Plants and large buildings feed machines and sub-boards from a row of switchboard bays that cannot be shut down for one faulty feeder. Their electricians need a withdrawable low-voltage feeder cabinet, one bay of such a row. Any of its seven three-phase feeders must come out while the bars and the other six stay live. A feeder must be testable with its control joined and its power parted, must take padlocks when off, and must not open or move while on.

The bay stands indoors, with aisles front and rear, between bays of the same frame: 800 wide, 950 deep, 2200 high, with holes of 7 at 25 pitch in the uprights. Floor bolts lie at 686 x 836. The row's four main bars are copper 60 x 6, undersides 1978 up, 150, 230, 310 and 390 behind the frame's front. Its earth bar is 40 x 6, top 110 up, 485 back. Cables rise from the floor, 50 mm² for 125 A and 240 mm² for 400 A, with M10 lugs on the phase cores. Each feeder needs places for a 72 mm meter and a 22 mm lamp.

The maker is a sheet-metal switchboard shop. Its paint line takes work up to 300 deep, its tinning bath 1.2 m long.

| Target | Value |
|---|---|
| Output | 800 a year |
| Works cost without breakers | at most 3,500 euro |
| Supply | 400 V, 50 Hz, 630 A |
| Feeders | five 125 A, two 400 A, never all fully loaded |
| Fault | 50 kA for 1 s, 105 kA peak |
| Impulse | 8 kV, IEC 61439-1 |
| Heat | at most 500 W, no fans |
| Depth over handles | at most 1200 mm |
| Mass | at most 400 kg |
| Hand force to move a feeder | at most 350 N |
| Changing a 125 A feeder | no tools |
| Enclosure, in the row | IP30 |

## Design

**What one live bay has to survive**

Three cases size the cabinet. The first is 630 A all day without fans. The second is a 105 kA peak, which throws neighbouring bars apart with F = 0.2 x i² x L/a newtons (i in kA). The third is an electrician pushing contacts onto live bars by hand. The feeders add up to 5 x 125 + 2 x 400 = 1425 A, so 630 A relies on the diversity that the brief allows.

**Dividing 800 x 950 x 2200**

The main bars' height fixes a busbar room at the top. Below it, seven drawers fill 1800: five of 200 over two of 400, all multiples of the frame's 25 pitch. Drawers take 600 of the width, and a bay for tying cables takes 200. A back wall 450 behind the front parts the drawers from three vertical risers and the cable terminals, which are reached from the rear.

| Question | Taken | Turned down | Why |
|---|---|---|---|
| Frame | screwed from rolled profiles | welded box | 800 x 950 does not enter a 300 deep paint line |
| 400 A lugs | pointing rearward | pointing into the 200 side bay | lug 92 + bend of 7 x 27 = 281 |
| Moving a 400 A drawer | screw and crank | push by hand | about 635 N against 350 |
| Main-bar combs | two a bay, 400 apart | one a bay, 800 apart | 408 MPa in the bar against 102 |
| Handle base, instrument panel, hasp | one size for all drawers | one for each drawer size | cost: three fewer moulds |

**Bars that try to fly apart**

The main bars carry 630/360 = 1.75 A/mm². They lie flat at 80 centres, so fault forces bend them across their 60 width. Between combs a bar sees 0.2 x 105² x 400/80 = 11 kN, and 11,000 x 400/12/3600 = 102 MPa. The combs are closed rings of glass-epoxy laminate, so opposing forces cancel inside them and do not load the screws.

The risers are also 60 x 6, but stand edge-on to the drawers at 60 centres and bend across their 6 thickness. Combs 16 thick at 200 pitch leave 184 free: 0.2 x 105² x 184/60 = 6.8 kN, and 6,760 x 184/12/360 = 288 MPa. IEC 60865 allows 1.5 x 200 = 300 for half-hard flat (R250), which is close, so the risers' order must name R300, with 1.5 x 260 = 390. At 300 pitch the stress would be 686.

**Connected, test, isolated within 50 mm**

Each pole has a two-leaf jaw of CuCr1Zr, floating at least 0.6 each way. With the drawer home, the jaw's contact line lies 10 past the bar's edge.

| Position | Travel | Power jaw tip to bar | Control plug |
|---|---|---|---|
| Test | 30 | 12 clear | 8 inside its socket |
| Isolated | 50 | 32 clear | 12 clear |

The earth jaw is 33 longer and still grips 6 past its riser's edge at isolated.

A 125 A drawer has 12 leaves of 29 N. As the flared lips spread (27 degrees, friction 0.2), the push is about 0.79 x 348 = 275 N, plus some 30 N for earth jaw and shutter. At 400 A the leaves press with 67 N, so the push is 0.79 x 804 = 635 N. Those two drawers get an M12 x 1.75 spindle in a brass nut, which needs about 635 x 5.4 x tan 16° = 1.0 N m in the thread and 50/1.75 = 28.6 turns.

A cam on the drawer slides a sprung shutter aside before the jaws arrive. The shutter closes again within 95 of withdrawal. Four 30 mm rollers carry each drawer, and a drop catch stops it at 248.5, with its rear rollers still held in their channels.

**One handle rules breaker, door and drawer**

The handle turns a square shaft, whose pinion drives a rack round the breaker's toggle. Pitch radii of 14 and 27 give 22 and 42 of travel in 90 degrees. At 110 degrees the breaker resets and the handle takes three padlocks.

A finger on the shaft bars the release latch of a small drawer, or the slide over a large drawer's crank socket, until the breaker is off. A 32 long pin through the shaft passes the door's 36 x 7 keyhole only at off.

**Air in low, out high**

Rear-door and plinth slots admit air through about 13,400 mm². The plinth's 60 slots are 2 wide, like the doors', because round holes of 4.5 would let in the 2.5 wire of IP30. It leaves by 18,100 mm² in the roof and the rear top door.

**What each family is made of**

| Pieces | Material | Process and what it asks |
|---|---|---|
| Uprights, frame rails | steel DC01, 2 mm | punched and roll-formed, so one C 50 x 25 section throughout; powder |
| Doors, roof | steel DC01, 1.5 mm | laser, brake, powder; the doors are pans 22 deep |
| Shelves, walls, trays | galvanised DX51D | laser, brake; no paint, which saves cost |
| Gussets (9,600 a year), pivot brackets | galvanised DX51D | progressive die |
| Jaws (39,200 a year) | CuCr1Zr | progressive die, silvered |
| Main bars | copper flat | sawn, drilled, tinned |
| Risers | copper flat, R300 | over 1.6 m, too long for the bath, so bought tinned |
| Riser combs | BMC | compression-moulded, drilled |
| Main-bar combs | G10 laminate | sawn, routed, tapped |
| Handles, operator housings | PA6-GF30 | injection-moulded, even walls |
| Shutters, live-part covers, panes of the flag windows | PC V0 | mostly injection-moulded; panes cut from sheet |
| Racks; pinions | S355; C45 | laser-cut and toothed; turned and hobbed |

Breakers, current transformers, control connectors, hinges, locks, insulators and standard fasteners are bought. So are seven blanking plates for the meters' openings and seven plugs for the lamps', which go with each bay and are fitted wherever an instrument is left out.

**Building from the floor up**

1. Screw base, front and rear floor plates and uprights together.
2. Lower in the shelves, then the back wall with its risers already in their combs, then the middle floor plate.
3. Add upper rails, side wall and top barrier; fit shutters and sockets.
4. Stand the bar combs, slide the main bars in from the side, and bolt the links.
5. Fit earth bar, terminal covers, control wiring, shields and roof.
6. Build the drawers on the bench and slide them in; hang the frame's doors.

**Against the brief**

| Target | Verdict |
|---|---|
| Frame, floor bolts, bar positions | met: 800 x 950 x 2200, holes of 7 at 25; bolts 686 x 836; main bars 1978 up at 150 to 390, earth bar 110 up at 485 |
| Cables | met at the blades: holes of 11 for M10 lugs, over gland holes M50 and M75; the 240 mm² cores' bends to be tried |
| Any feeder out, the rest live | met towards the bars: its jaws part and a shutter covers them; not yet towards the cable, whose blades must be covered too in case they are fed backwards |
| Meter and lamp | met: openings 68.3 square and 22.5 |
| Test position, padlocks | met: 12 in air with control joined; three holes of 5.5 |
| No opening or moving while on | met, by keyhole and finger |
| Output | to be tested on the line |
| Cost | not costed; served by shared fittings and unpainted inner sheet |
| 630 A | temperature rise to be tested |
| Seven feeders | met in number, five of 125 A and two of 400 A, with diversity of 630/1425 = 0.44 |
| Fault, impulse | to be tested; the 1 s is not yet safe on paper: 50,000/360 = 139 A/mm² heats the bars from 70 to about 210 degrees, against 200 in IEC 60865. Either the loaded bars must be shown to stay below 60, or the buyer must be asked for thicker row bars, with risers to match |
| Heat | estimated 450 W, to be tested |
| Depth | met: 80 + 950 + 48 = 1078 |
| Mass | estimated 300 kg, to be weighed |
| Hand force | about 305 N expected, to be tested |
| 125 A change without tools | met: handle, button and catch work by hand, and all contacts plug in |
| IP30 | missed: the doors stand 3 off the frame, the cable door also stands 7 over the plinth panel with no frame behind the gap, and the crank slots are open, where a 2.5 wire must stay out. Before release the doors need seals, the cable door one that fills the 7 as well, and the slots flaps. Still to be worked out are a seal that fills the 3 yet lets the hinge edge swing past at 2.8, and a flap that clears the slide's knob, 5 proud of the door. The floor's break-out entry needs a plate over its slits of 4 and corner holes of 10. Plinth slots of 2, panes over the flag windows, and the blanking plates and plugs close the rest |

Of these weak spots I accept the last two; the first two must be cured before release:
- The outgoing blades have no shutter, so a feeder that can be fed backwards must be isolated at its far end. The incoming shutter must be lengthened to cover them too, still on its one cam and spring, as a second has no room beside it. It would then reach to 524 from the frame's left side, and its spring and guide to 550, but the earth jaw's window begins at 549. Still to be worked out are another seat for the spring and another place for the socket's screws, which come through the wall at the guide's edge.
- The neutral riser is bare behind the locked cable-room doors. It needs an insulating cover that also shrouds its lugs. Still to be worked out is how seven cores leave that cover, with only 5.5 between the riser and the terminal covers.
- A 400 A drawer needs a crank.
- Breaker makers place their front screws differently, so the operator ties the cabinet to one make of breaker.

The model does not yet have the cures named above: it still has the short incoming shutter and the bare neutral riser, and lacks the door seals, the crank-slot flaps, the break-out's plate and the blanking plates and plugs.

design.py (build123d, millimetres) builds the pieces and their assembly, and ends with product, the parts list, where each made piece names the folder of its shop programs. Part 1 of 6:

FILE: design.py
"""Withdrawable low-voltage feeder cabinet, 400 V, 630 A, with five 125 A and two 400 A drawers.

x runs from the frame's left side, y from its front face to the rear, z from the floor.
Pieces of a drawer and of its compartment have their origin on the drawer's level line, the middle of the gap under its door.
Doors and what sits on them have z pointing outward and y upward.
"""

import math
from contextlib import contextmanager
from typing import NamedTuple

from build123d import *


# Frame
WIDTH, DEPTH, HEIGHT = 800, 950, 2200
BAY = 600  # width of the drawer bay
SHEET, PLATE = 1.5, 2
WEB, FLANGE, LIP = 50, 25, 11  # C profile
PITCH = 25
HOLE_LINE = FLANGE / 2
FLANGE_HOLE, WEB_HOLE = 5, 7
MID_Y = 400  # front face of the middle uprights
WALL_Y = MID_Y + WEB  # front face of the back wall
WALL_REAR = WALL_Y + SHEET
STACK_Z, STACK_TOP = 137.5, 1937.5
RAIL_Z, RAIL_TOP = STACK_TOP - WEB / 2, STACK_TOP + WEB / 2  # upper depth rails
STUB_RIVETS = (1987.5, 2162.5)
GUSSET_LEG, GUSSET_WIDTH, GUSSET_LINE, GUSSET_TIP, GUSSET_HOLLOW = 46, 22, 12, 13, 5
CLEAT_LEG, CLEAT_WIDTH = 45, 16
CONNECTOR_HOLE, CONNECTOR_STEP = 50, 38  # from the frame's side
CONNECTOR_HALF = ((5, 20, 3), (24, 20), (31, 12), (60, 12))  # of its outline
FISHPLATE_RIM = 8
RIGHT_RAILS, LEFT_RAILS = (550, 1075, 1675), (575, 1100, 1625)  # heights of the slotted rails
RAIL_HIGH, RAIL_LIP, RAIL_SLOT, RAIL_SLOT_Z, RAIL_HOLE_ROWS = 48, 14, (34, 11), -3, 27
RAIL_SETBACK, RAIL_TAB_END, RAIL_TOP_INSET = 1, 3, 8
REAR_BARS = (1812.5, 2112.5)
BAR_DROP = 9.5  # from a cross bar's screws to its underside
BAR_EAR, BAR_EAR_DROP = 19, 5  # over an upright's face
FLOOR_INSET, FLOOR_FLANGE, FLOOR_GAP = FLANGE + 1, WEB - 3, 1
ANCHOR_HOLE, ANCHOR_INSET = 14, 57
FLOOR_SEAM, BREAK_OUT_Y, BREAK_OUT, BREAK_OUT_SLIT, BREAK_OUT_HOLE = 700, 760, (280, 96), 4, 10
BREAK_OUT_STITCH, BREAK_OUT_STITCHES = (68, 1.6), 4  # along each long side
GLAND_PLAY, GLANDS = 0.3, {50: ((165, 582), (235, 582), (120, 652), (190, 652), (260, 652)), 20: ((480, 540),)}  # gland holes M50 and M20
LARGE_GLAND, LARGE_GLANDS = 75, ((200, 770), (285, 865))  # M75, for the upper and the lower 400 A feeder; cores of 240 mm2 reach them in bends of 7 diameters
FLOOR_SCREWS = (50, 550)
TOP_SCREWS, ROOF_SCREW_Y = (62.5, WIDTH - 62.5), 1.5 * PITCH
ROOF_SKIRT, ROOF_SKIRT_INSET = 22, 2 * WEB + 1
WALL_NOTCH, WALL_TOP, WALL_SCREWS = 100, RAIL_Z - 1, (212.5, 1012.5, 1837.5)
SIDE_WALL_SPAN, SIDE_WALL_SCREWS = (120, 1860), [WALL_SCREWS[0] + k * 16 * PITCH for k in range(5)]  # front and rear in turn
BARRIER_Z, BARRIER_WINGS, BARRIER_SCREWS = STACK_TOP + 5, (105, 395), (137.5, 362.5)
BARRIER_INSET, BARRIER_SKIRT_Z = FLANGE + 0.5, RAIL_Z + 1
LIFTING_BLOCK, EYE_THREAD, EYE_CORE = (25, 20, 35), (12, 21), (10.2, 27)  # for an eye bolt DIN 580 M12
SHIELD_SPAN, SHIELD_Z, SHIELD_THICK, SHIELD_CORNER = (15, BAY - 0.5), (1954, 2130), 3, 5
LOCK_SHIELD_SPAN, LOCK_SHIELD_STEP, SHIELD_PLAY = (BAY + 0.5, WIDTH - 5), 720, 1.5
SHIELD_BRACKET_SPAN, SHIELD_SCREW_X, SHIELD_SCREW_Z = (55, 570), (70, 370), (1987.5, 2112.5)
SHIELD_BRACKET_TOP = SHIELD_SCREW_Z[0] + 10
HOOD_Y, HOOD_FRONT, HOOD_Z, HOOD_THICK, HOOD_BEND = 562, 380, 2032, 2, 6
HOOD_FLANGE, HOOD_SCREWS = 25, [(x, BARRIER_Z + 14) for x in (60, WIDTH / 2, WIDTH - 60)]
CABLE_BARRIER_SCREWS = ((HOLE_LINE, 512.5), (WIDTH - HOLE_LINE, 512.5), (WIDTH - HOLE_LINE, BARRIER_SCREWS[0]))
CLEARANCE = 9  # in air from live metal, for an impulse of 8 kV

# Air slots: the middle of each field, its pitches and its counts
AIR_SLOT, FLOOR_SLOT = (2, 35), (40, 5)
ROOF_VENTS = ((WIDTH / 2, 600), (15, 45), (36, 3))
TOP_DOOR_VENTS = ((WIDTH / 2, 1970), (12, 45), (50, 3))
LEAF_VENTS = ((WIDTH / 4, 185), (12, 45), (22, 3))
PLINTH_VENTS = ((WIDTH / 2, 68), (12, 45), (30, 2))
FLOOR_VENTS = ((345, 262), (22.5, 150), (13, 2))  # in shelves and trays

# Holes for screws
M4, M5, M6, M8, M12 = 4, 5, 6, 8, 12
FRAME_CLEAR = 6.6  # tapping screw 6.3
SMALL_CLEAR, SMALL_PILOT = 4.5, 3.3  # tapping screw 4.2, M4
M5_CLEAR, M8_CLEAR = 5.5, 9
SCREW_CLEAR = {M4: SMALL_CLEAR, M5: M5_CLEAR}
WASHER_M4 = (4.3, 9, 0.8)  # ISO 7089: bore, outside, thick
CLEAT_PILOT = 3.8  # tapping screw 4.8
DRILL_POINT = 0.3  # length of the cone, in diameters
CHAMFER = 0.5
SLIP, BEARING_PLAY = 0.2, 0.3  # of an opening over what sits in it, and over what runs in it

# Mouldings
DRAFT, LEAST_DRAFT = 1, 0.5
SKIN, ROOT = 2.5, 0.8  # the usual wall, and the radius in its inside corners
EAR = 3  # thickness under a screw's head
BARB = 0.7  # how far a snap catches

# Doors and covers
DOOR_FACE, DOOR_DEEP, GAP = 25, 22, 3
DOOR_BEND, DOOR_SWING = 2, 110
MEETING_GAP = 2  # from a door's free edge to the line where it meets the next
HEADER_Z, HEADER_OUT, HEADER_BAND = 2137.5, 42, 22.5
HEADER_FLAP_GAP, HEADER_FLAP_ROOT = 0.5, 10
VENT_SPAN, VENT_Z, VENT_SCREW_X = (1, WIDTH - 1), (2, STACK_Z - 4), (HOLE_LINE, WIDTH - HOLE_LINE)
VENT_SCREW_Z = 87.5
VENT_SPACER = (7, 12, DOOR_FACE - SHEET)  # bore, outside, length
HINGE_AXIS, HINGE_KNUCKLE, HINGE_HIGH, HINGE_NOTCH = (6, 24), 9, 38, (20, 34)
HINGE_INSET, HINGE_TAIL_SCREW = 50, 5
HINGE_TAIL, HINGE_TAIL_SCREWS = (10, 30), (-9, 9)
BUSBAR_HINGES = (HINGE_INSET, HEADER_Z - STACK_TOP - HINGE_INSET)
LOCK_BARREL, LOCK_FLATS = 19, 16
LOCK_INSET = 45  # from the frame's side, on both top doors
DRAWER_LOCK_GRIP, DOOR_LOCK_GRIP = 12.5, DOOR_FACE + LIP
CAM_REACH = {"Drawer": 26, "Door": 30}
CABLE_HINGES, CABLE_LOCKS, CABLE_LOCK_X = (262.5, 1037.5, 1812.5), (437.5, 1637.5), 643
CABLE_HANDLE = (640, 1123)
REAR_HINGES, REAR_TOP_HINGES = (162.5, 962.5, 1687.5), (1862.5, 2062.5)
REAR_DOOR_Z, REAR_SPLIT = 47, 1825
REAR_TOP_LOCK_Z = 1980
ROD_X, ROD_LOCK_Z, ROD_GUIDES = 362.5, 936, (207, 748, 1134, 1648)
ROD_BACK, ROD_THROW, ROD_STUD = DOOR_FACE + HOLE_LINE, 10, 15
ROD_LOCK_GRIP = ROD_BACK + 8.1
ROD_LOCK_SCREW, ROD_LOCK_HOLE = (10, 34), 12
STRIP_LIP, STRIP_STEP, STRIP_FOOT = 12, 8, 32  # meeting strip, from the middle of the frame
STRIP_SPAN, STRIP_PLAY = (REAR_DOOR_Z + 12, REAR_BARS[0] - 15), 0.3

# Fittings on a drawer door: x, and height over the level line
SHAFT_X = 227
SHAFT_HOLE, KEYHOLE = 16, (36, 7)
OFF, RESET = 90, 110  # of the handle from on; at reset it relatches a tripped breaker, and takes padlocks
RACKING_SLOT_X, RACKING_SLOT, RACKING_SLOT_END = 272, (120, 16), (8, 24)
LOCK_X = 560
LABEL, LABEL_THICK, LABEL_X, LABEL_DROP = (80, 14), 1, 89, 30
PANE, PANE_THICK = (44, 32), 1  # laps the larger flag window by 5 all round
PULL_LENGTH, PULL_WIDTH, PULL_HIGH = 170, 20, 41
PULL_SCREWS, PULL_BUTTON, PULL_ARCH = (-71, 60), 73, (-57, 49)  # along the handle
PULL_SHOULDER, PULL_LEAN, PULL_ROUND = 31, 1, 5
ARCH_HIGH, ARCH_LEAN = (20, 26, 21), 3  # left, middle, right
PULL_COUNTERBORE, PULL_PILOT, PULL_BOSS, PULL_RIB, BUTTON_BORE = (4.8, 14), 31, 9.2, 2.2, 15.1
PULL_LEFT, PULL_RIGHT, PULL_Z = 112, 481, 23
PANEL, PANEL_AT, PANEL_GAP = (180, 115), (433, 97), 1.5
PANEL_FRONT, PANEL_BACK, PANEL_EAR, PANEL_OVER_EARS = -27, 45, 99, 212
PANEL_RIM, PANEL_RECESS, PANEL_RIM_DRAFT, PANEL_EAR_WIDE = 3.5, 6, 10, 20
BROW_INSET, BROW_END, BROW_MIDDLE, BROW_HIGH = 3, 5, 13, 1.5
METER_CUTOUT, METER_X, LAMP_HOLE, LAMP_X = 68.3, 31, 22.5, -52  # cutout 72 and 22 mm hole
BASE_SIZE, BASE_HIGH, BASE_CORNER = 75, 14, 8
DIAL, DIAL_HIGH, DIAL_FLANK, TICK, TICK_DEEP = (30, 34), 1, 0.3, (6, 1.5), 0.5
BASE_SCREW, BASE_BOSS, BASE_PILOT, TOE_RADIUS, TOE_WINDOW = 27, 8.8, 12.2, 21, (6.6, 5.6)
STOP_TRACK, STOP_RIB, STOP_RIB_DEEP = 4.3, 4, 2.3
STOP_ANGLE, STOP_ARC, STOP_TRACK_SHORT = -75, 60, 0.7  # degrees; the rib bears 150 N on the long lever
SPIGOT, SPIGOT_BORE, SPIGOT_END, STOP_RADIUS = 25, 18, 11.3, 18
COUPLING, COUPLING_BORE, COUPLING_KNURL, COUPLING_SPAN = 30, 12, SPIGOT_BORE + 0.08, (1, 21)
COUPLING_SLOT, COUPLING_FUNNEL, LEAD_IN, SEAT_DRAFT = (3.2, 6), 3, 1, 0.5
COUPLING_TIP = COUPLING_KNURL - 2 * (COUPLING_SPAN[1] - LEAD_IN - SPIGOT_END) * math.tan(math.radians(SEAT_DRAFT))  # the shank tapers as its moulded seat does
HUB, HUB_SKIRT, HUB_TOP, GRIP, GRIP_TOP, GRIP_DRAFT = 54, BASE_HIGH + SLIP, 32, 17, 52, 0.7
LEVER_NOSE, LEVER_TAIL_Z, HUB_LEAN, SMALL_TIP, LARGE_TIP = HUB / 2 + 1, HUB_TOP + 3, 3, 19, 23
LEVER_WALL, HUB_ROOM = 3, (HUB / 2 - 2.8, HUB / 2 - 5.3)  # the room's radius at skirt and roof
HASP_SPAN, HASP_THICK, HASP_TOE, HASP_PLAY, HASP_PUSH, HASP_PIN = (-17, 24), 8, 5, 0.35, 4, (19.5, 36)
PADLOCK_HOLE, PADLOCK_HOLES, PADLOCK_Z = 5.5, (-10, 0, 10), 41
HASP_SEAT, HASP_UNDER = 20, 38  # ends of its spring
HASP_PROUD, HASP_WEB, HASP_WELL, HASP_BOSS = 0.8, 3, 7, 11.6
HASP_KNEE, HASP_ANKLE, HASP_TOE_PLAY, HASP_LEG_ROOM = (15, 30), (18.3, 27), 0.4, 14.5

# Drawer and compartment
DRAWER_MODULE = 200
TRAY_LEFT, TRAY_RIGHT, TRAY_FRONT, TRAY_REAR = 40, 560, -11, 405
TRAY_Z, TRAY_HEADROOM = 10, 20
FLOOR_Z = TRAY_Z + SHEET
SHELF_Z, SHELF_DEEP, SHELF_INSET = 5, 20, FLANGE + SLIP
SHELF_SCREWS, SHELF_SCREW_Z = (258, 475), -7
SHELF_TONGUE, SHELF_TONGUE_Z, SHELF_TONGUE_PLAY = 4, (-7, 1), 0.5  # they carry its rear corners in the back wall
SIDE_SCREW_Y, SIDE_ROW, SIDE_VENT, SIDE_VENT_Y = 394, 50, 5, range(92, 380, PITCH)
GUIDE_FOOT, GUIDE_HOLE, GUIDE_HOLE_Y = 30, 3, 280
GUIDE_FRONT, GUIDE_LIP, GUIDE_PLAY, GUIDE_TAB_END, GUIDE_TAB_HIGH = WEB + 3 * SHEET, TRAY_LEFT - 2, 0.6, 4, 20
TRACK_FRONT = 2 * SHEET  # the guide's foot runs on to the shelf's front edge
GLIDE, GLIDE_AT, GLIDE_PEGS, GLIDE_BEVEL = (12, 40), (49, 26), (-10, 10), (6, 1.5)
GLIDE_HIGH = TRAY_Z - SLIP - SHELF_Z - SHEET
POST_FACE, POST_WIDE, POST_LAP, POST_TAB = -17, 35, 30, 8  # the tray's front frame: its face, its post, and the rear edges of its lap and tabs
BEAM_DEEP, BEAM_KNEE, BEAM_FLANGE, BEAM_ROOT = (45, 22), 330, 15, 15  # the frame's beam, at the post and from its knee on
TIE_HIGH, TIE_TAB, TIE_FLANGE, TIE_SCREW_DROP = 24, 20, 15, 14
REAR_FLANGE, FOOT, FOOT_SCREW, PLATE_INSET, PLATE_DROP = 20, 24, 14, 2.5, 4  # of rear wall, brackets and mounting plate
REAR_SIDE_FLANGE = 28
LOCK_HOOK, LOCK_HOOK_WIDE, LOCK_NOTCH = (-42, -15), 7, (-29, 14)  # heights from the lock
SIDE_GRIP, SIDE_GRIP_BODY, SIDE_GRIP_AT = (90, 50), (80, 40), (145, 300)
ROLLER, ROLLER_CROWN, ROLLER_Y = 30, 7.5, (125, 365)
ROLLER_HUB, ROLLER_WEB, ROLLER_RIM, ROLLER_BACK, ROLLER_TAPER, CROWN_DROP = 14, (6, 9), 3, 3, 0.2, (0.05, 0.06)
SIDE_PLAY = 0.7  # of a drawer, each way
ROLLER_Z = SHELF_Z + SHEET + ROLLER / 2
RIVET_SHANK, RIVET_SHOULDER, RIVET_HEAD, RIVET_STAKE = 6, 8, (12, 1.8), (8.4, 1.2)  # axles and pivots
AXLE_SHOULDER, PIVOT_SHOULDER = 10.3, PLATE + SLIP
TEST, ISOLATED, WITHDRAWN = 30, 50, 545
CATCH_Y, CATCH_DROP, CATCH_PRESS = 300, 12, 20  # its pivot, from the tray's top, and the degrees that free it
CATCH_TOOTH, CATCH_TOOTH_WIDE, CATCH_TAIL, CATCH_ARM, CATCH_BOSS = (-50, 29), 6, -110, (-2, 8), 10  # from its pivot
CATCH_WEIGHT, CATCH_LUG, CATCH_LUG_Z, CATCH_LUG_REACH = (22, 72), (30, 42), -55, 12
CAUGHT = CATCH_Y + CATCH_TOOTH[0] - SHEET  # the drawer's travel when the tooth meets the front flange of the shelf above
CATCH_HOOK = 7  # the drawer is eased back so far to let the tooth drop
PANEL_FEET, PANEL_WIRE_HOLE, PANEL_WIRE_AT = ((380, 58), (490, 58)), 10, (508, 137)
PANEL_BRACKET_WIDE, PANEL_BRACKET_TOP = 214, PANEL_AT[1] + 60
SHAFT_BEARING, SHAFT_BEARING_RIM = 11.8, 15  # round the square shaft
PIVOT_Z, LATCH_Z = 63, 45  # pivots of flag and latch
BRACKET_SPAN, BRACKET_TOP, BRACKET_FOOT, BRACKET_RELIEF = (-10, 24), 10, 20, (-16, -6)
BUTTON_X, BUTTON_PUSH = PULL_LEFT + PULL_BUTTON, 5
BUTTON, BUTTON_TOP = 14, 55
BUTTON_SEAT = 26  # its spring's length
STEM_GAP = 2.5  # to the latch
STEM, STEM_SPAN, STEM_GROOVE = 6, (STEM_GAP - DOOR_FACE, BUTTON_TOP - 3.5), 5
STEM_GROOVES = ((-SHEET - 0.75, -SHEET), (40, 42))  # for DIN 6799 5, and to key the button
LATCH_Y, PAWL_Y, PAWL_DROP, LATCH_LIFT = 5, 95, 6, 8
LATCH_BOSS, LATCH_ARM, LATCH_NOSE, LATCH_SHOULDER, LATCH_WAIST = 20, 10, 8, 7, (9, -12)
LATCH_BOTTOM = 4  # over the floor
PAWL_WIDE, PAWL_HIGH, PAWL_HEEL, PAWL_SLOT, PAWL_SLOT_Y = 8, 18, (16, 8), (3, 20), PAWL_Y + 2
HOOK = 0.45  # slope of the pawl's faces, square to the line from its pivot
KEEPER_SPAN, KEEPER_WIDE, KEEPER_FOOT = (PAWL_Y - ISOLATED - 15, PAWL_Y + 15), 10, 4
KEEPER_SCREWS, KEEPER_HOLE = ((BUTTON_X, KEEPER_SPAN[0] - 10), (BUTTON_X, KEEPER_SPAN[1] + 10)), 6  # oversize, to set it
KEEPER_HIGH, KEEPER_EAR, KEEPER_SETTING, NOTCH_PLAY = 4.3, 17, 5, 0.5
FLAG_Y, FLAG_DROP = 80, 8
FLAG_FACE, FLAG_TAB, FLAG_TAB_Z, FLAG_ARM, FLAG_FOLD = -21, (6, 38), (-9, 13), (-5, 10), 14
FLAG_FOOT, FLAG_TOE, FLAG_HEEL = (-25, -50.7), 6, (-55, -44.3)  # from its pivot
FLAG_LEG, FLAG_ANKLE, FLAG_BOSS = (12, -40), (-44, -38), (10, 6)
FLAG_SLOT, FLAG_SLOT_Y = (30, 5), FLAG_Y - 20
RAMP_SPAN, RAMP_PEGS, RAMP_PEG, RAMP_STAKE = (5, 66), (20, 38), 3.8, (6, 1.2)
RAMP_WIDE, RAMP_HIGH, RAMP_TOE, RAMP_CREST, RAMP_WALL, RAMP_HOLLOW = 8, 4.3, 0.9, 53, 2, 44
SPINDLE, SPINDLE_AT = 16, (300, 28)
SPINDLE_SCREW, SPINDLE_PITCH, SPINDLE_POINT, SPINDLE_RELIEF = 12, 1.75, 1.2, (9.4, 3.5)
SPINDLE_PILOT, SPINDLE_BITE = 6, 2 * SPINDLE_PITCH  # its plain nose centres it in the nut, and two turns still hold at isolated
RACKING_Y, RACKING_FEET = -14, ((225, 8), (322, 8))
RACKING_SPAN, RACKING_TOP, RACKING_REAR = (200, 340), 44, 16
SPINDLE_FRONT, BEARING_LEFT, BEARING_Y = RACKING_Y + 3, 287, 32  # the spindle's front end stands 41.5 through its bearing
SLIDE_RIVETS, SLIDE_TRAVEL, SLIDE_SPAN, SLIDE_HIGH, SLIDE_KNOB = (250, 266), 20, (235, 309), 22, (5, 12)
SLIDE_ARM, SLIDE_ARM_OVER, SLIDE_HAUNCH, FINGER_PLAY = 6, 5, (18, 100), 1
GATE_Z, GATE_APRON, GATE_SPINE, GATE_NOTCH, GATE_END = 6.5, 14, 14, (10, 13), 10  # the slide's notched tongue
GATE_TOOTH, GATE_TOOTH_AT = 8, (272, sum(RAMP_PEGS) / 2)
GATE_SCREW = (GATE_TOOTH_AT[0] + 22, GATE_TOOTH_AT[1])
NUT_LENGTH, NUT_HIGH, NUT_SCREW, NUT_THREAD, NUT_CHAMFER = 30, 25, 19, 5, 1
NUT_WIDE = 2 * NUT_SCREW + 14
SPINDLE_SHOULDER = WALL_Y - NUT_LENGTH
SPINDLE_THREAD = (SPINDLE_SHOULDER + SPINDLE_RELIEF[1], SPINDLE_SHOULDER + ISOLATED + NUT_CHAMFER + SPINDLE_BITE + SPINDLE_POINT)
CLIP_GROOVE, CLIP_THICK = (12, 1.35), 1.3  # for DIN 6799 12
END_PLAY = 0.2  # of the spindle, each way
CLIP_GROOVES = (TRAY_REAR - SHEET - CLIP_GROOVE[1] - END_PLAY, TRAY_REAR + END_PLAY)
CRANK_SOCKET, CRANK_PILOT = (8.1, 10), (8.3, 13)  # size and depth, for a hexagon key 8
WALL_FOOT_SCREW = (262, SIDE_SCREW_Y)

# Breaker and its rotary operator
BREAKER_X, BREAKER_FACE, PLATE_FEET = 280, 150, 90
BREAKER_THREAD, BREAKER_FOOT, COLLAR = 5, 7, 1.9
LINE_COVER, LINE_COVER_CATCH = 3, (4, 10)  # its wall; its catches from the breaker's end
PRESSURE_ANGLE, BACKLASH = 20, 0.06
RACK_Z, RACK_THICK, RACK_PLAY, RACK_END_PLAY = 2.1, 6, 0.25, 0.16
PINION_AT = (SHAFT_X - BREAKER_X, 26)
OVERTRAVEL = RESET / OFF  # 4.9 more at the small rack and 9.4 at the large, of which play takes 1.1 and 2
TOGGLE_LEAN = 18
HOUSING_EAR, HOUSING_WALL = (13, 17), 2.75
SHAFT, SHAFT_SEAT, HUB_PIN_Z = 8, 8.1, 16
PINION_HUB, PINION_PILOT, PINION_SPAN = 16, 8.4, (0.3, HUB_PIN_Z + 5)
PIN, SHORT_PIN, LONG_PIN, DOWEL_SEAT = 3, 16, 32, 2.98  # the long pin is a solid dowel, pressed into a reamed hole
DOOR_PIN_Z = BREAKER_FACE + DOOR_FACE + 4.5
SHAFT_SPAN = (2, DOOR_PIN_Z + 4.5)
FINGER_REACH, FINGER_THICK, FINGER_BOSS = 46, 4, 22
FINGER_SECTOR = (-70, 78)  # start and size in degrees: it bars latch or slide until the breaker has opened

# Plugs, shutters and bars
POLE = 60
IN_X, OUT_X = 140, 420  # middle poles
POLES = (-POLE, 0, POLE)
LEAF_WIDE, JAW_BOLT_Z, LEAF_TAIL, TAIL_GAP = 30, -18, -28, 0.1
LIGHT_LEAF, HEAVY_LEAF = 2, 2.5  # 1 A/mm2 at 125 A, 2.7 at 400 A
JAW_FREE = {"Small": 2.5, "Large": 2.5, "Earth": 2.3}  # degrees by which the knees are bent in further: 29, 58 and 50 N on each leaf
LINK_DETOUR, LINK_JOG, LINK_PALM = 30, (316, 358), 376
JAW_SPRING_Z, JAW_SPRING_WIDE, JAW_NOTCH = 29, 24, 1.5
JAW_SPRING_THICK, JAW_SPRING_FREE = 0.8, 8.5  # its legs are bent in by these degrees: 9 N more at each contact for 400 A
JAW_BACK, JAW_CRANK, JAW_KNEE, JAW_CONTACT, JAW_TIP = 7, (4, 12), 55, 73, (7, 81)  # a leaf's outer face, and the corners of its inner face
JAW_BRIDGE, JAW_BEND, JAW_BITE = (16, 26), 2, 0.1
EARTH_JAW_Z, EARTH_JAW_KNEE, EARTH_JAW_LEAD = 100, 50, 33  # longer than the others, it grips its riser at isolated too
JAW_PRELOAD, JAW_SPRING_CROWN, JAW_SPRING_BARB = 0.15, 2, ((-0.7, -2.7), (0.4, -5.3))
PLUG_FLANGE, PLUG_SCREWS, PLUG_NOSE, PLUG_WALL = (168, 72), ((-30, 30), (30, -30)), (25, 45, 83), 2.2
JAW_FLOAT = 0.6  # each way in its slot, so that a jaw centres itself on the bar
SHROUD_SPAN, SHROUD_ROOM, SHROUD_SLOT, SHROUD_SCREW, SHROUD_EAR = (-85, 78), 19.5, (-10.5, 0.5), (-30, 42), 14
LEDGE_WIDE, LEDGE_DEEP = 152, 36
BLADE_LENGTH, BLADE_KEY, BLADE_KEY_Z, BLADE_HOLE, BLADE_HOLE_INSET = 80, 6, 46, 11, 15
SOCKET_SCREWS, COVER_SCREW, SOCKET_SPIGOT = ((30, 34), (-30, -34)), (-30, 34), (26, 1.3)
POWER_WINDOW, SOCKET_FLANGE = (154, 48), (168, 80)
POLE_RELIEF = (34, 54)  # the drawer's rear wall stands back round each jaw and its link, for creepage to IEC 61439-1
SOCKET_CUP, SOCKET_WELL, SOCKET_DEEP, SOCKET_COLLAR, SOCKET_COLLAR_Z = (33, 52), (28, 47.5), 40, (12, 34), 52
COVER_INSIDE, COVER_DEEP, COVER_WALL, COVER_BARRIER = (160, 54), 145, SKIN, 3.5  # over lugs DIN 46235 of 50 mm2, 52 from hole to end
KNOCK_OUT, KNOCK_OUT_X, KNOCK_OUT_GROOVE = 18, (-50, 10, 50), (1.5, 2)  # for cores of 50 mm2
TRANSFORMER_Y, TRANSFORMER_DEEP, TRANSFORMER_WINDOW = 300, 30, (32, 12)  # 1.4 over the coated link
CONTROL_RISE, CONTROL_PLUG, CONTROL_SOCKET, CONTROL_FLOAT = 62, (64, 14), (70, 20), 1
SHUTTER_WINDOW, SHUTTER_TRAVEL, SHUTTER_HIGH = (27, 47), 30, 60
SHUTTER_SPAN, SHUTTER_SPRING, SHUTTER_ROOM, SHUTTER_PLAY, SHUTTER_ROOF = (62, 296), 24, 6.6, 0.15, 9
SHUTTER_TONGUE, TONGUE_LONG, TONGUE_WIDE = (2.2, 4.4), 20, 3.2
SPRING_CHANNEL, SPRING_RIB, SHUTTER_EAR, CAM_SLIT, COVER_EAR = 6.6, 2.2, (14, 16), 10, (14, 14)
SHUTTER_SCREWS = ((110, 39), (265, -39))
CAM_SPAN, CAM_SLOPE, CAM_PLAY = (246, 282), (89, 140), 3
CAM_WINDOW = (CAM_SPAN[1] - CAM_SPAN[0] + 2 * CAM_PLAY, CAM_SLIT)
BAR_WIDE, BAR_THICK, BAR_HOLE, BAR_BEND, BAR_EDGE = 60, 6, 13.5, 9, 2
BAR_END_HOLES = (20, 60)  # bar end 40 and bar end 60
MAIN_SPAN, MAIN_Z, MAIN_Y = (30, 730), 1978, (150, 230, 310, 390)  # L1, L2, L3, N; the joints to the next bays lie clear of the upper rails
MAIN_TOP = MAIN_Z + BAR_THICK
NARROW_BAR, LINK_THICK, SPACER = 40, 10, 15
LINK_Z = MAIN_TOP + SPACER
RISER_Y, RISER_Z, RISER_FOOT = 468, 150, 26
RISER_MIDDLE = RISER_Y + BAR_WIDE / 2
LINK_SKEW = 14  # degrees; the links pass beside the bolts of the left joint
TAPS = [(IN_X + x + RISER_FOOT + (RISER_MIDDLE - y) * math.tan(math.radians(LINK_SKEW)), y) for x, y in zip(POLES, MAIN_Y)]
LINK_COMB, LINK_COMB_Y, LINK_COMB_SCREW = (210, 14), 436, 92
LINK_COMB_X = IN_X + RISER_FOOT + (RISER_MIDDLE - LINK_COMB_Y) * math.tan(math.radians(LINK_SKEW))
APRON, APRON_THICK = (262, 345, 489), 8  # left, right and rear edge
PLUG_SLIT, PLUG_SLIT_Z = BAR_THICK + 3, RISER_Y - TRAY_REAR - 3
BAR_COMB_X, BAR_COMB_SPAN, BAR_COMB_HIGH, BAR_COMB_THICK = (140, 540), (102, 428), 55, 20
BAR_COMB_SCREWS, BAR_COMB_TAP, BAR_COMB_CORE = (114, 416), 17, (4.2, 19)
BAR_SLOT, BAR_RELIEF = BAR_THICK + 2 * SLIP, 13.5
SUPPORT_X, SUPPORT_BOLTS, SUPPORT_WIDE, SUPPORT_END, SUPPORT_PLAY = 360, (104, 436), 26, 11, 1.5
CAP_THICK, CAP_WASHER, SUPPORT_GROOVE, SUPPORT_HOLE, SUPPORT_POCKET, SUPPORT_DECK = 10, 1.6, BAR_THICK / 2, 7.2, (12, 68), 9
COMB_THICK, COMB_FLOOR, COMB_PILOT, COMB_BACK, COMB_AIR = 16, 4, 14, 12, (24, 40)  # 7.35 kN from a riser bends a comb's end to 39 MPa, and pulls its back with 19
COMB_PITCH, COMBS = 200, 10
COMB_Z = [RISER_Z - COMB_FLOOR + COMB_THICK / 2 + k * COMB_PITCH for k in range(COMBS)]
COMB_SCREWS = [(IN_X + (-1) ** k * POLE / 2, z) for k, z in enumerate(COMB_Z)]
DUCT_SPAN, DUCT_INSIDE = (RISER_Z, COMB_Z[-1] + COMB_THICK / 2), (174, RISER_Y + BAR_WIDE + COMB_BACK - WALL_REAR)
DUCT_SCREW, DUCT_FLANGE, DUCT_SCREW_Z = 96.5, 103, (320, 1095, 1895)
NEUTRAL_X, NEUTRAL_Z, INSULATOR = 312, 425, 40
INSULATOR_Z = [STACK_Z + rise + SHELF_SCREW_Z for rise in range(400, 1800, 400)]  # each is bolted through a shelf's rear flange
EARTH_X, EARTH_Y, EARTH_Z = TRAY_RIGHT + HEAVY_LEAF + TAIL_GAP / 2, 485, 110
EARTH_SPAN = (70, EARTH_X - RISER_FOOT + BAR_END_HOLES[0])
EARTH_BRACKET, EARTH_BRACKET_THICK, EARTH_BRACKET_Z = (35, 50, 50), 3, (185, 985, 1785)  # foot, leg and height
NEUTRAL_LUG_DROP, EARTH_LUG_RISE = 90, 160  # under each compartment's top, and over its level line
EARTH_TOP, EARTH_GUSSET_X, EARTH_GUSSET_Z = 1915, 286, EARTH_Z + 1.5 * PITCH
NEUTRAL_Y = WALL_REAR + INSULATOR + BAR_THICK / 2
RISER_BAR = (BAR_WIDE, RISER_Z, LINK_Z - BAR_THICK / 2, RISER_FOOT + NARROW_BAR / 2)  # width, heights of its end and of its fold, and the fold's reach
NEUTRAL_BAR = (NARROW_BAR, NEUTRAL_Z, MAIN_TOP + BAR_THICK / 2, NEUTRAL_Y - MAIN_Y[3] + BAR_WIDE / 2)
EARTH_RISER_BAR = (BAR_WIDE, EARTH_TOP, EARTH_Z + BAR_THICK / 2, -RISER_FOOT - NARROW_BAR / 2)

# Covers over the lugs of the 400 A feeders
LUG_LONG, LUG_BARREL, LUG_OUTLET = 92, 29, 28  # DIN 46235, 240 mm2: from its hole to its end, and across; the outlet for its core
LUG_AXIS = (BAR_THICK + LUG_BARREL) / 2  # each lug lies on the right face of its blade
LUG_COVER_DEEP, LUG_COVER_RIGHT, LUG_COVER_STEP = RISER_Y - WALL_REAR + BLADE_LENGTH - BLADE_HOLE_INSET + LUG_LONG + 20, 97, (22, 40)  # inside
LUG_BARRIERS, LUG_BARRIER_THICK, LUG_BARRIER_FRONT = (-21, 39), 1.6, 38
LUG_COVER_SCREWS, LUG_COVER_EAR, LUG_COVER_BOSS = ((-90, 110), (107, 110)), (18, 14), (9, 11)

# Tapped holes and fixing faces of bought units
HINGE_FOOT_TAP, HINGE_TAIL_TAP, LOCK_TAP, CAM_SCREW, LOCK_PLATE_TAP, BREAKER_TAP, INSULATOR_TAP = 8, 10, 9, 7, 7, 9, 14
LOCK_NUT_HIGH, PAD_THICK, ROD_CASE_FOOT, ROD_GUIDE_FOOT = 3, 4, 2.5, 5

# Wiring
WIRE_ENTRY, ENTRY_DEEP = 4.5, 8
WAYS, WAY_PITCH = 10, 6
PLUG_FRONT, PLUG_BACK, SOCKET_FRONT, SOCKET_BACK = 70, 16, 14.5, 38  # from their walls
ALARM_WAYS, BUS_WAYS = (1, 2, 3), (1, 2, 4)  # common, make, break; live, tripped, neutral
ALARM_INSET, ALARM_BACK = 45, 20  # from the breaker's load end and from its back
SECONDARY_RISE, TRANSFORMER_HEAD = 40, (30, 46)
TIE_EYE, TIE_EYE_AT = (6, 4, 12), (12, 8)  # on a transformer's head
TIE_HOLE, TIE_BRIDGE = 4, 10
ALARM_TIE_INSET, ALARM_TIE_RISE = 15, 32
CONTROL_BUS_X, CONDUIT, SLEEVED = 514, (10, 14), 8  # the conduit's bore and outside; across a sleeved lead
BUS_TIES = [STACK_Z + rise for rise in range(75, 1700, 100)]
BRANCH_DROP, BRANCH_TIE_X, BRANCH_TIE_RISE = 20, 460, 26
BUS_TERMINAL, BUS_TERMINAL_AT, BUS_TERMINAL_WAYS = (46, 22, 16), (505, 135), (-9, 9, 18, -18)
BOND_SCREW, LUG_THICK = 37.5, 1  # from the frame's side
STUD_FLANGE, STUD_LENGTH = 1, 12
BUS_TAIL, BRANCH, BRANCH_TAIL = 62, 85, 135  # free lengths
ALARM_TAIL, PLUG_TAIL = 52, 85  # free lengths
METER_TIES, METER_SPLICE_Y = (180, 105), 20


class Operator(NamedTuple):
    """A breaker's toggle and the rotary operator that works it, from the middle of the breaker's face."""

    toggle: tuple  # wide, across its knob, and across its stem
    pivot: float  # of the toggle
    arm: float  # from the pivot to the knob
    tip: float
    module: float
    teeth: int
    flat: float | None  # from the pinion's axis, where the toggle needs its room
    rack_span: tuple
    rack_wide: float  # round the toggle
    rack_window: tuple
    rack_teeth: range  # counted from the one under the pinion at on
    slot: tuple  # for the toggle in plate and housing: left, right, wide
    plate_wide: float
    lobe: tuple  # of the plate, under the pinion
    screw: int
    screws: tuple

    @property
    def pitch_radius(self):
        return self.module * self.teeth / 2

    @property
    def rack_line(self):
        return PINION_AT[1] - self.pitch_radius

    @property
    def travel(self):
        """Of the rack, from on to off."""
        return self.pitch_radius * math.radians(OFF)

    @property
    def gaps(self):
        return [PINION_AT[0] + self.travel / 2 + k * math.pi * self.module for k in self.rack_teeth]

    @property
    def channel(self):
        return (self.rack_span[0] - self.travel / 2 - RACK_END_PLAY, self.rack_span[1] + self.travel * (OVERTRAVEL - 0.5) + RACK_END_PLAY)

    @property
    def span(self):
        return (round(self.channel[0] - HOUSING_WALL), round(self.channel[1] + HOUSING_WALL))


class Size(NamedTuple):
    """What differs between the two sizes of drawer."""

    name: str
    high: float
    shaft_z: float
    lever: float  # from the shaft to the tip
    window: tuple  # x, height, wide, high
    flag_x: float
    finger_y: float
    case: tuple  # breaker: long, wide, deep
    pole: float
    terminal: float  # from the breaker's middle
    terminal_screw: float
    pad_depth: float  # under the breaker's face
    fixings: tuple
    link: tuple  # copper: wide, thick
    alarm_lead: float  # free length between its two ties
    leaf: float  # thickness of a jaw
    meter_tie_z: float
    meter_lead: tuple  # free lengths before and after its ties
    lug_hole: float  # for its cable's neutral and earth
    operator: Operator

    @property
    def plug_z(self):
        return self.shaft_z - PINION_AT[1]

    @property
    def top(self):
        return self.high - TRAY_HEADROOM

    @property
    def plate_y(self):
        return BREAKER_FACE + self.case[2]

    @property
    def well(self):
        """Round a breaker's terminal: long, wide."""
        return (0.11 * self.case[0], 0.7 * self.pole)

    @property
    def jaw_tail(self):
        """From a pole's middle to its link."""
        return self.leaf + TAIL_GAP / 2

    @property
    def transformer_x(self):
        return OUT_X + self.jaw_tail + TRANSFORMER_WINDOW[1] / 2

    @property
    def ramp_x(self):
        return self.flag_x + PLATE / 2

    @property
    def hinges(self):
        return (HINGE_INSET, self.high - HINGE_INSET)

    @property
    def hinge_screws(self):
        return [(-HINGE_TAIL_SCREW, z + along) for z in self.hinges for along in HINGE_TAIL_SCREWS]

    @property
    def locks(self):
        return range(DRAWER_MODULE // 2, self.high, DRAWER_MODULE)

    @property
    def rows(self):
        return range(SIDE_ROW, self.high, SIDE_ROW)

    @property
    def wall_screws(self):
        count = self.high // DRAWER_MODULE + 1
        return grid((SIDE_SCREW_Y, self.high / 2), (0, (self.high - 2 * SIDE_ROW) / (count - 1)), (1, count))

    @property
    def plate_feet(self):
        return grid((BREAKER_X, self.plate_y + FOOT_SCREW), (PLATE_FEET, 0), (self.high // DRAWER_MODULE, 1))

    @property
    def alarm_tie(self):
        return (BREAKER_X + self.case[0] / 2 - ALARM_TIE_INSET, self.plug_z + self.case[1] / 2 + ALARM_TIE_RISE)


class Coil(NamedTuple):
    """A compression spring."""

    wire: float
    outer: float
    active_coils: int
    free_length: float
    fitted_length: float


class Bond(NamedTuple):
    """A door's earth lead. Its places count from its screw on the frame: toward the door's free edge, and away from the screw's seat."""

    stud: tuple
    lug_turns: tuple  # toward the free edge, on frame and door
    slack: list  # also outward
    length: float


BAR_BOND = Bond((17.5, 90), (0, 0), [(44, 45, 26)], 138)
LEAF_BOND = Bond((52.5, 40), (60, -135), [(30, 25, 12), (8, 55, 20), (15, 72, 26)], 160)
SHUTTER_COIL = Coil(0.6, 5.6, 30, 64, SHUTTER_SPRING)
BUTTON_COIL = Coil(0.8, 8.4, 10, 32, BUTTON_SEAT)
HASP_COIL = Coil(0.6, 6, 10, 24, HASP_UNDER - HASP_SEAT)
SMALL_OPERATOR = Operator(
    toggle=(12, 12, 4), pivot=-29.5, arm=36, tip=22, module=1, teeth=28, flat=None,  # throw 22
    rack_span=(-80, 16), rack_wide=26, rack_window=(12.4, 16), rack_teeth=range(-11, 4), slot=(-23, 23, 14),
    plate_wide=60, lobe=((-28, 30), (-36, 45), (-70, 45)), screw=M4, screws=((-27, 23), (18, -23)),
)
LARGE_OPERATOR = Operator(
    toggle=(32, 18, 10), pivot=-60, arm=69, tip=32, module=1.5, teeth=36, flat=13.5,  # throw 42
    rack_span=(-98, 16), rack_wide=48, rack_window=(18.7, 36), rack_teeth=range(-13, 3), slot=(-36, 42, 36),
    plate_wide=80, lobe=((-18, 40), (-32, 60), (-74, 60)), screw=M5, screws=((-70, -33), (30, -33), (30, 33), (-8, 33)),
)
SMALL = Size("Small", DRAWER_MODULE, 98, 66, (128, 59, 16, 22), 110, -4.9, (130, 76, 70), 25, 58, 6, 45, ((-45, -12.5), (45, 12.5)), (16, 3), 145, LIGHT_LEAF, 150, (190, 115), M8_CLEAR, SMALL_OPERATOR)
LARGE = Size("Large", 2 * DRAWER_MODULE, 138, 112, (300, 65, 34, 22), 281, -17.2, (255, 140, 110), 45, 113.5, 10, 73, ((-90, -22.5), (-90, 22.5), (90, -22.5), (90, 22.5)), (30, 6), 115, HEAVY_LEAF, 200, (195, 145), BAR_HOLE, LARGE_OPERATOR)
STACK = (SMALL,) * 5 + (LARGE,) * 2  # from the top down
LEVELS = [STACK_TOP - sum(size.high for size in STACK[: k + 1]) for k in range(len(STACK))]
SIDES = (-1, 1)


# Sketches and features that many pieces share


def outline(*corners):
    """A polygon; a corner's third number is its radius."""
    with BuildSketch(mode=Mode.PRIVATE) as sketch:
        Polygon(*[corner[:2] for corner in corners], align=None)
        for radius in {corner[2] for corner in corners if len(corner) == 3}:
            spots = [corner[:2] for corner in corners if corner[2:] == (radius,)]
            fillet([v for v in sketch.vertices() if any(math.dist((v.X, v.Y), spot) < 1e-4 for spot in spots)], radius)
    return sketch.sketch


def folded(path, thick, radius=None):
    """The section of a bent sheet. path follows one face from corner to corner, with the metal on its left."""
    radius = radius or thick
    ways = [(Vector(b) - Vector(a)).normalized() for a, b in zip(path, path[1:])]
    near, far = [], []
    for point, before, after in zip(path, ways[:1] + ways, ways + ways[-1:]):
        across = Vector(point) + Vector(0, 0, 1).cross(before + after) * (thick / (1 + before.dot(after)))
        turn = before.cross(after).Z
        radii = ((), ()) if abs(turn) < 1e-9 else ((radius + thick,), (radius,))[:: 1 if turn > 0 else -1]
        near.append((*point, *radii[0]))
        far.append((across.X, across.Y, *radii[1]))
    return outline(*near, *far[::-1])


def circles(spots, diameter):
    with BuildSketch(mode=Mode.PRIVATE) as sketch:
        with Locations(*spots):
            Circle(diameter / 2)
    return sketch.sketch


def slots(spots, long, wide, angle=0):
    with BuildSketch(mode=Mode.PRIVATE) as sketch:
        with Locations(*spots):
            SlotOverall(long, wide, rotation=angle)
    return sketch.sketch


def windows(spots, wide, high, radius=0):
    with BuildSketch(mode=Mode.PRIVATE) as sketch:
        with Locations(*spots):
            RectangleRounded(wide, high, radius) if radius else Rectangle(wide, high)
    return sketch.sketch


def field(u0, u1, v0, v1, radius=0):
    return windows([((u0 + u1) / 2, (v0 + v1) / 2)], abs(u1 - u0), abs(v1 - v0), radius)


def disc(diameter):
    return circles([(0, 0)], diameter)


def centred(wide, high, radius=0):
    return windows([(0, 0)], wide, high, radius)


def hexagon(across_flats):
    with BuildSketch(mode=Mode.PRIVATE) as sketch:
        RegularPolygon(across_flats / 2, 6, major_radius=False)
    return sketch.sketch


def grid(middle, pitch, count):
    return [(middle[0] + (i - (count[0] - 1) / 2) * pitch[0], middle[1] + (k - (count[1] - 1) / 2) * pitch[1]) for i in range(count[0]) for k in range(count[1])]


def pad(sketch, axis, start, end, mode=Mode.ADD):
    """Extrudes a sketch along an axis. Its coordinates are the other two, in the order x, y, z."""
    start, end = sorted((start, end))
    plane = {"x": Plane.YZ.offset(start), "y": Plane.XZ.offset(-end), "z": Plane.XY.offset(start)}[axis]
    return extrude(plane * sketch, amount=end - start, dir=plane.z_dir, mode=mode)


def cut(sketch, axis, start, end):
    pad(sketch, axis, start, end, Mode.SUBTRACT)


def trim(sketch, axis, start, end):
    pad(sketch, axis, start, end, Mode.INTERSECT)


def drafted(sketch, start, end, mode=Mode.ADD, draft=DRAFT, radius=0):
    """Extrudes a sketch from z = start to z = end, narrowing on the way; radius rounds the edges of its end."""
    for face in sketch.faces():
        solid = Solid.extrude_taper(face if face.normal_at().Z > 0 else -face, (0, 0, abs(end - start)), draft)
        if radius:
            solid = solid.fillet(radius, solid.faces().sort_by(Axis.Z)[-1].edges())
        add(Pos(0, 0, start) * (solid if end > start else solid.mirror(Plane.XY)), mode=mode)


def cored(sketch, start, end, draft=DRAFT, radius=0):
    drafted(sketch, start, end, Mode.SUBTRACT, draft, radius)


def round_roots(builder, z):
    """Blends what stands on the flange at z into it."""
    flange = builder.faces().filter_by(Axis.Z).filter_by_position(Axis.Z, z - 0.01, z + 0.01).sort_by(SortBy.AREA)[-1]
    fillet([edge for wire in flange.inner_wires() for edge in wire.edges()], ROOT)


def turned(*corners, mode=Mode.ADD):
    """Revolves an outline of (radius, z) about z."""
    revolve(Plane.XZ * outline(*corners), Axis.Z, mode=mode)


def blind_hole(diameter, depth, mouth, way):
    """A drilled hole with its cone."""
    radius = diameter / 2
    section = outline((0, 0), (radius, 0), (radius, depth), (0, depth + DRILL_POINT * diameter))
    revolve(Plane(mouth, z_dir=way) * (Plane.XZ * section), Axis(mouth, way), mode=Mode.SUBTRACT)


def pan(x0, x1, y0, y1, deep, top=0, radius=SHEET):
    """A sheet with its face at z = top and four flanges folded down."""
    bend = radius + SHEET
    pad(folded([(x1, top - deep), (x1, top), (x0, top), (x0, top - deep)], SHEET, radius), "y", y0 + bend, y1 - bend)
    pad(folded([(y1, top - deep), (y1, top), (y0, top), (y0, top - deep)], SHEET, radius), "x", x0 + bend, x1 - bend)


# Frame


def c_profile(length, first_hole=HOLE_LINE):
    """The rolled section along z, its web on y = 0, with a row of holes in each flange."""
    half = WEB / 2
    pad(folded([(LIP - half, FLANGE), (-half, FLANGE), (-half, 0), (half, 0), (half, FLANGE), (half - LIP, FLANGE)], PLATE), "z", 0, length)
    count = int((length - first_hole - HOLE_LINE) / PITCH) + 1
    cut(circles([(HOLE_LINE, first_hole + k * PITCH) for k in range(count)], FLANGE_HOLE), "x", -half, half)


def make_corner_upright():
    with BuildPart() as upright:
        c_profile(HEIGHT)
        cut(circles(grid((0, HEIGHT / 2), (0, PITCH), (1, HEIGHT // PITCH)), WEB_HOLE), "y", 0, PLATE)
    return upright.part


def plain_member(length, first_hole=HOLE_LINE):
    with BuildPart() as member:
        c_profile(length, first_hole)
    return member.part


def make_middle_upright():
    return plain_member(RAIL_Z - WEB)


def make_divider():
    return plain_member(HEIGHT - FLANGE - WEB)


def make_depth_rail():
    return plain_member(DEPTH - 2 * WEB)


def make_inner_rail():
    return plain_member(MID_Y - WEB)


def make_roof_stub():
    return plain_member(HEIGHT - RAIL_TOP, PITCH)


def make_lifting_block():
    """Fillet-welded in the top of a roof stub; an eye bolt is screwed in through the roof for transport."""
    wide, deep, high = LIFTING_BLOCK
    with BuildPart() as block:
        pad(centred(wide, deep), "z", -high, 0)
        blind_hole(*EYE_CORE, (0, 0, 0), (0, 0, -1))
        cut(disc(EYE_THREAD[0]), "z", -EYE_THREAD[1], 0)
    return block.part


def make_base_rail():
    length = WIDTH - 2 * FLANGE
    with BuildPart() as rail:
        c_profile(length)
        cut(circles(grid((0, length / 2), (0, 2 * PITCH), (1, length // (2 * PITCH))), FLANGE_HOLE), "y", 0, PLATE)
    return rail.part


def make_top_rail():
    with BuildPart() as rail:
        c_profile(WIDTH - 2 * FLANGE)
        cut(circles([(side * HOLE_LINE, x - FLANGE) for side in SIDES for x in TOP_SCREWS], FLANGE_HOLE), "y", 0, PLATE)
    return rail.part

def make_gusset():
    """Its flanges lie on x = 0 and y = 0; each slot reaches one hole of the frame."""
    start, slot_at = 3 * PLATE, (1.25 * PITCH, GUSSET_LINE)
    flange = folded([(0, GUSSET_WIDTH), (0, 0), (start, 0)], PLATE)
    with BuildPart() as gusset:
        with BuildSketch():
            with BuildLine():
                Polyline((GUSSET_TIP, GUSSET_LEG), (start, GUSSET_LEG), (start, start), (GUSSET_LEG, start), (GUSSET_LEG, GUSSET_TIP))
                SagittaArc((GUSSET_LEG, GUSSET_TIP), (GUSSET_TIP, GUSSET_LEG), GUSSET_HOLLOW)
            make_face()
        extrude(amount=PLATE)
        for along, through in ("xy", "yx"):
            pad(flange, along, start, GUSSET_LEG)
            cut(slots([slot_at], HOLE_LINE + FRAME_CLEAR, FRAME_CLEAR), through, 0, PLATE)
    return gusset.part


def make_cleat():
    """Screwed to one member, it stands inside the end of the next."""
    half = WEB / 2 - PLATE
    with BuildPart() as cleat:
        pad(folded([(-half, CLEAT_LEG), (-half, 0), (half, 0), (half, CLEAT_LEG)], SHEET), "y", -CLEAT_WIDTH / 2, CLEAT_WIDTH / 2)
        cut(circles([(side * HOLE_LINE, 0) for side in SIDES], FRAME_CLEAR), "z", 0, SHEET)
        cut(circles([(0, PITCH), (0, 1.5 * PITCH)], CLEAT_PILOT), "x", -half, half)
    return cleat.part


def make_connector():
    """Steps from the face of an upright through the open side of a base rail to its web."""
    neck, reach = CONNECTOR_STEP, FLANGE - PLATE
    with BuildPart() as connector:
        pad(folded([(0, 0), (neck, 0), (neck, -reach), (CONNECTOR_HOLE + FISHPLATE_RIM, -reach)], PLATE), "y", -WEB / 2, WEB / 2)
        trim(outline(*[(x, -y, *radius) for x, y, *radius in CONNECTOR_HALF], *CONNECTOR_HALF[::-1]), "z", -FLANGE, PLATE)
        cut(circles([(HOLE_LINE, -HOLE_LINE), (HOLE_LINE, HOLE_LINE), (CONNECTOR_HOLE, 0)], FRAME_CLEAR), "z", -FLANGE, PLATE)
    return connector.part


def make_fishplate():
    with BuildPart() as plate:
        pad(field(-FISHPLATE_RIM, PITCH + FISHPLATE_RIM, -FISHPLATE_RIM, FISHPLATE_RIM, 3), "z", 0, PLATE)
        cut(circles([(0, 0), (PITCH, 0)], FRAME_CLEAR), "z", 0, PLATE)
    return plate.part


def slotted_rail(length):
    """Along x, with the frame's side on y = 0 and a tab at each end."""
    half, back, low, top = length / 2, FLANGE - RAIL_SETBACK, -RAIL_HIGH / 2, RAIL_HIGH / 2
    with BuildPart() as rail:
        pad(folded([(half, RAIL_TAB_END), (half, back), (-half, back), (-half, RAIL_TAB_END)], SHEET), "z", low, top - 3 * SHEET)
        pad(folded([(back, low), (back, top), (RAIL_SETBACK, top), (RAIL_SETBACK, top - RAIL_LIP)], SHEET), "x", RAIL_TOP_INSET - half, half - RAIL_TOP_INSET)
        cut(circles([(HOLE_LINE, side * HOLE_LINE) for side in SIDES], FRAME_CLEAR), "x", -half, half)
        cut(slots(grid((0, RAIL_SLOT_Z), (2 * PITCH, 0), (length // (2 * PITCH), 1)), *RAIL_SLOT), "y", back - SHEET, back)
        cut(circles(grid((0, RAIL_SLOT_Z), (PITCH, RAIL_HOLE_ROWS), (length // PITCH - 1, 2)), FLANGE_HOLE), "y", back - SHEET, back)
    return rail.part


def make_short_slotted_rail():
    return slotted_rail(MID_Y - WEB)


def make_long_slotted_rail():
    return slotted_rail(DEPTH - WEB - WALL_Y)


def cross_bar(clear):
    """A channel between two uprights; its outer leg runs on over their faces, y = 0, and is tapped M4."""
    half, top = clear / 2, FLANGE - BAR_DROP
    pad(folded([(-PLATE, top), (-PLATE, -BAR_DROP), (FLANGE, -BAR_DROP), (FLANGE, top)], PLATE), "x", 1 - half, half - 1)
    pad(field(-half - BAR_EAR, half + BAR_EAR, -BAR_EAR_DROP, top), "y", -PLATE, 0)
    cut(circles([(side * (half + HOLE_LINE), 0) for side in SIDES], M4), "y", -PLATE, 0)
    cut(circles([(side * (half + FLANGE - BOND_SCREW), HOLE_LINE) for side in SIDES], FLANGE_HOLE), "z", -BAR_DROP, 0)  # for a door's earth lead


def make_rear_cross_bar():
    with BuildPart() as bar:
        cross_bar(WIDTH - 2 * FLANGE)
        cut(circles([(WIDTH / 2 - ROD_X, HOLE_LINE)], FLANGE_HOLE), "z", -BAR_DROP, 0)  # takes the locking rod
    return bar.part


def make_front_cross_bar():
    with BuildPart() as bar:
        cross_bar(WIDTH - BAY - 2 * FLANGE)
    return bar.part


# Floor, roof, panels and partitions


def floor_plate(flange_y, edge_y):
    """Lies on the floor, with one flange turned up against a base rail."""
    path = [(flange_y, FLOOR_FLANGE), (flange_y, 0), (edge_y, 0)]
    pad(folded(path if edge_y > flange_y else path[::-1], PLATE), "x", FLOOR_INSET, WIDTH - FLOOR_INSET)


def outer_floor_plate(flange_y, edge_y, anchor_y, screws):
    floor_plate(flange_y, edge_y)
    cut(circles([(ANCHOR_INSET, anchor_y), (WIDTH - ANCHOR_INSET, anchor_y)], ANCHOR_HOLE), "z", 0, PLATE)
    cut(circles([(x, WEB / 2) for x in (CONNECTOR_HOLE, WIDTH - CONNECTOR_HOLE, *screws)], FLANGE_HOLE), "y", flange_y - PLATE, flange_y + PLATE)


def make_front_floor_plate():
    with BuildPart() as plate:
        outer_floor_plate(FLANGE, WALL_Y - FLANGE - FLOOR_GAP, ANCHOR_INSET, [BAY])
    return plate.part


def make_middle_floor_plate():
    with BuildPart() as plate:
        floor_plate(WALL_REAR, FLOOR_SEAM - FLOOR_GAP / 2)
        for gland, spots in GLANDS.items():  # one for each small feeder's cable, and one for the control cable
            cut(circles(spots, gland + GLAND_PLAY), "z", 0, PLATE)
        cut(circles([(x, WEB / 2) for x in FLOOR_SCREWS], FRAME_CLEAR), "y", WALL_REAR, WALL_REAR + PLATE)
    return plate.part
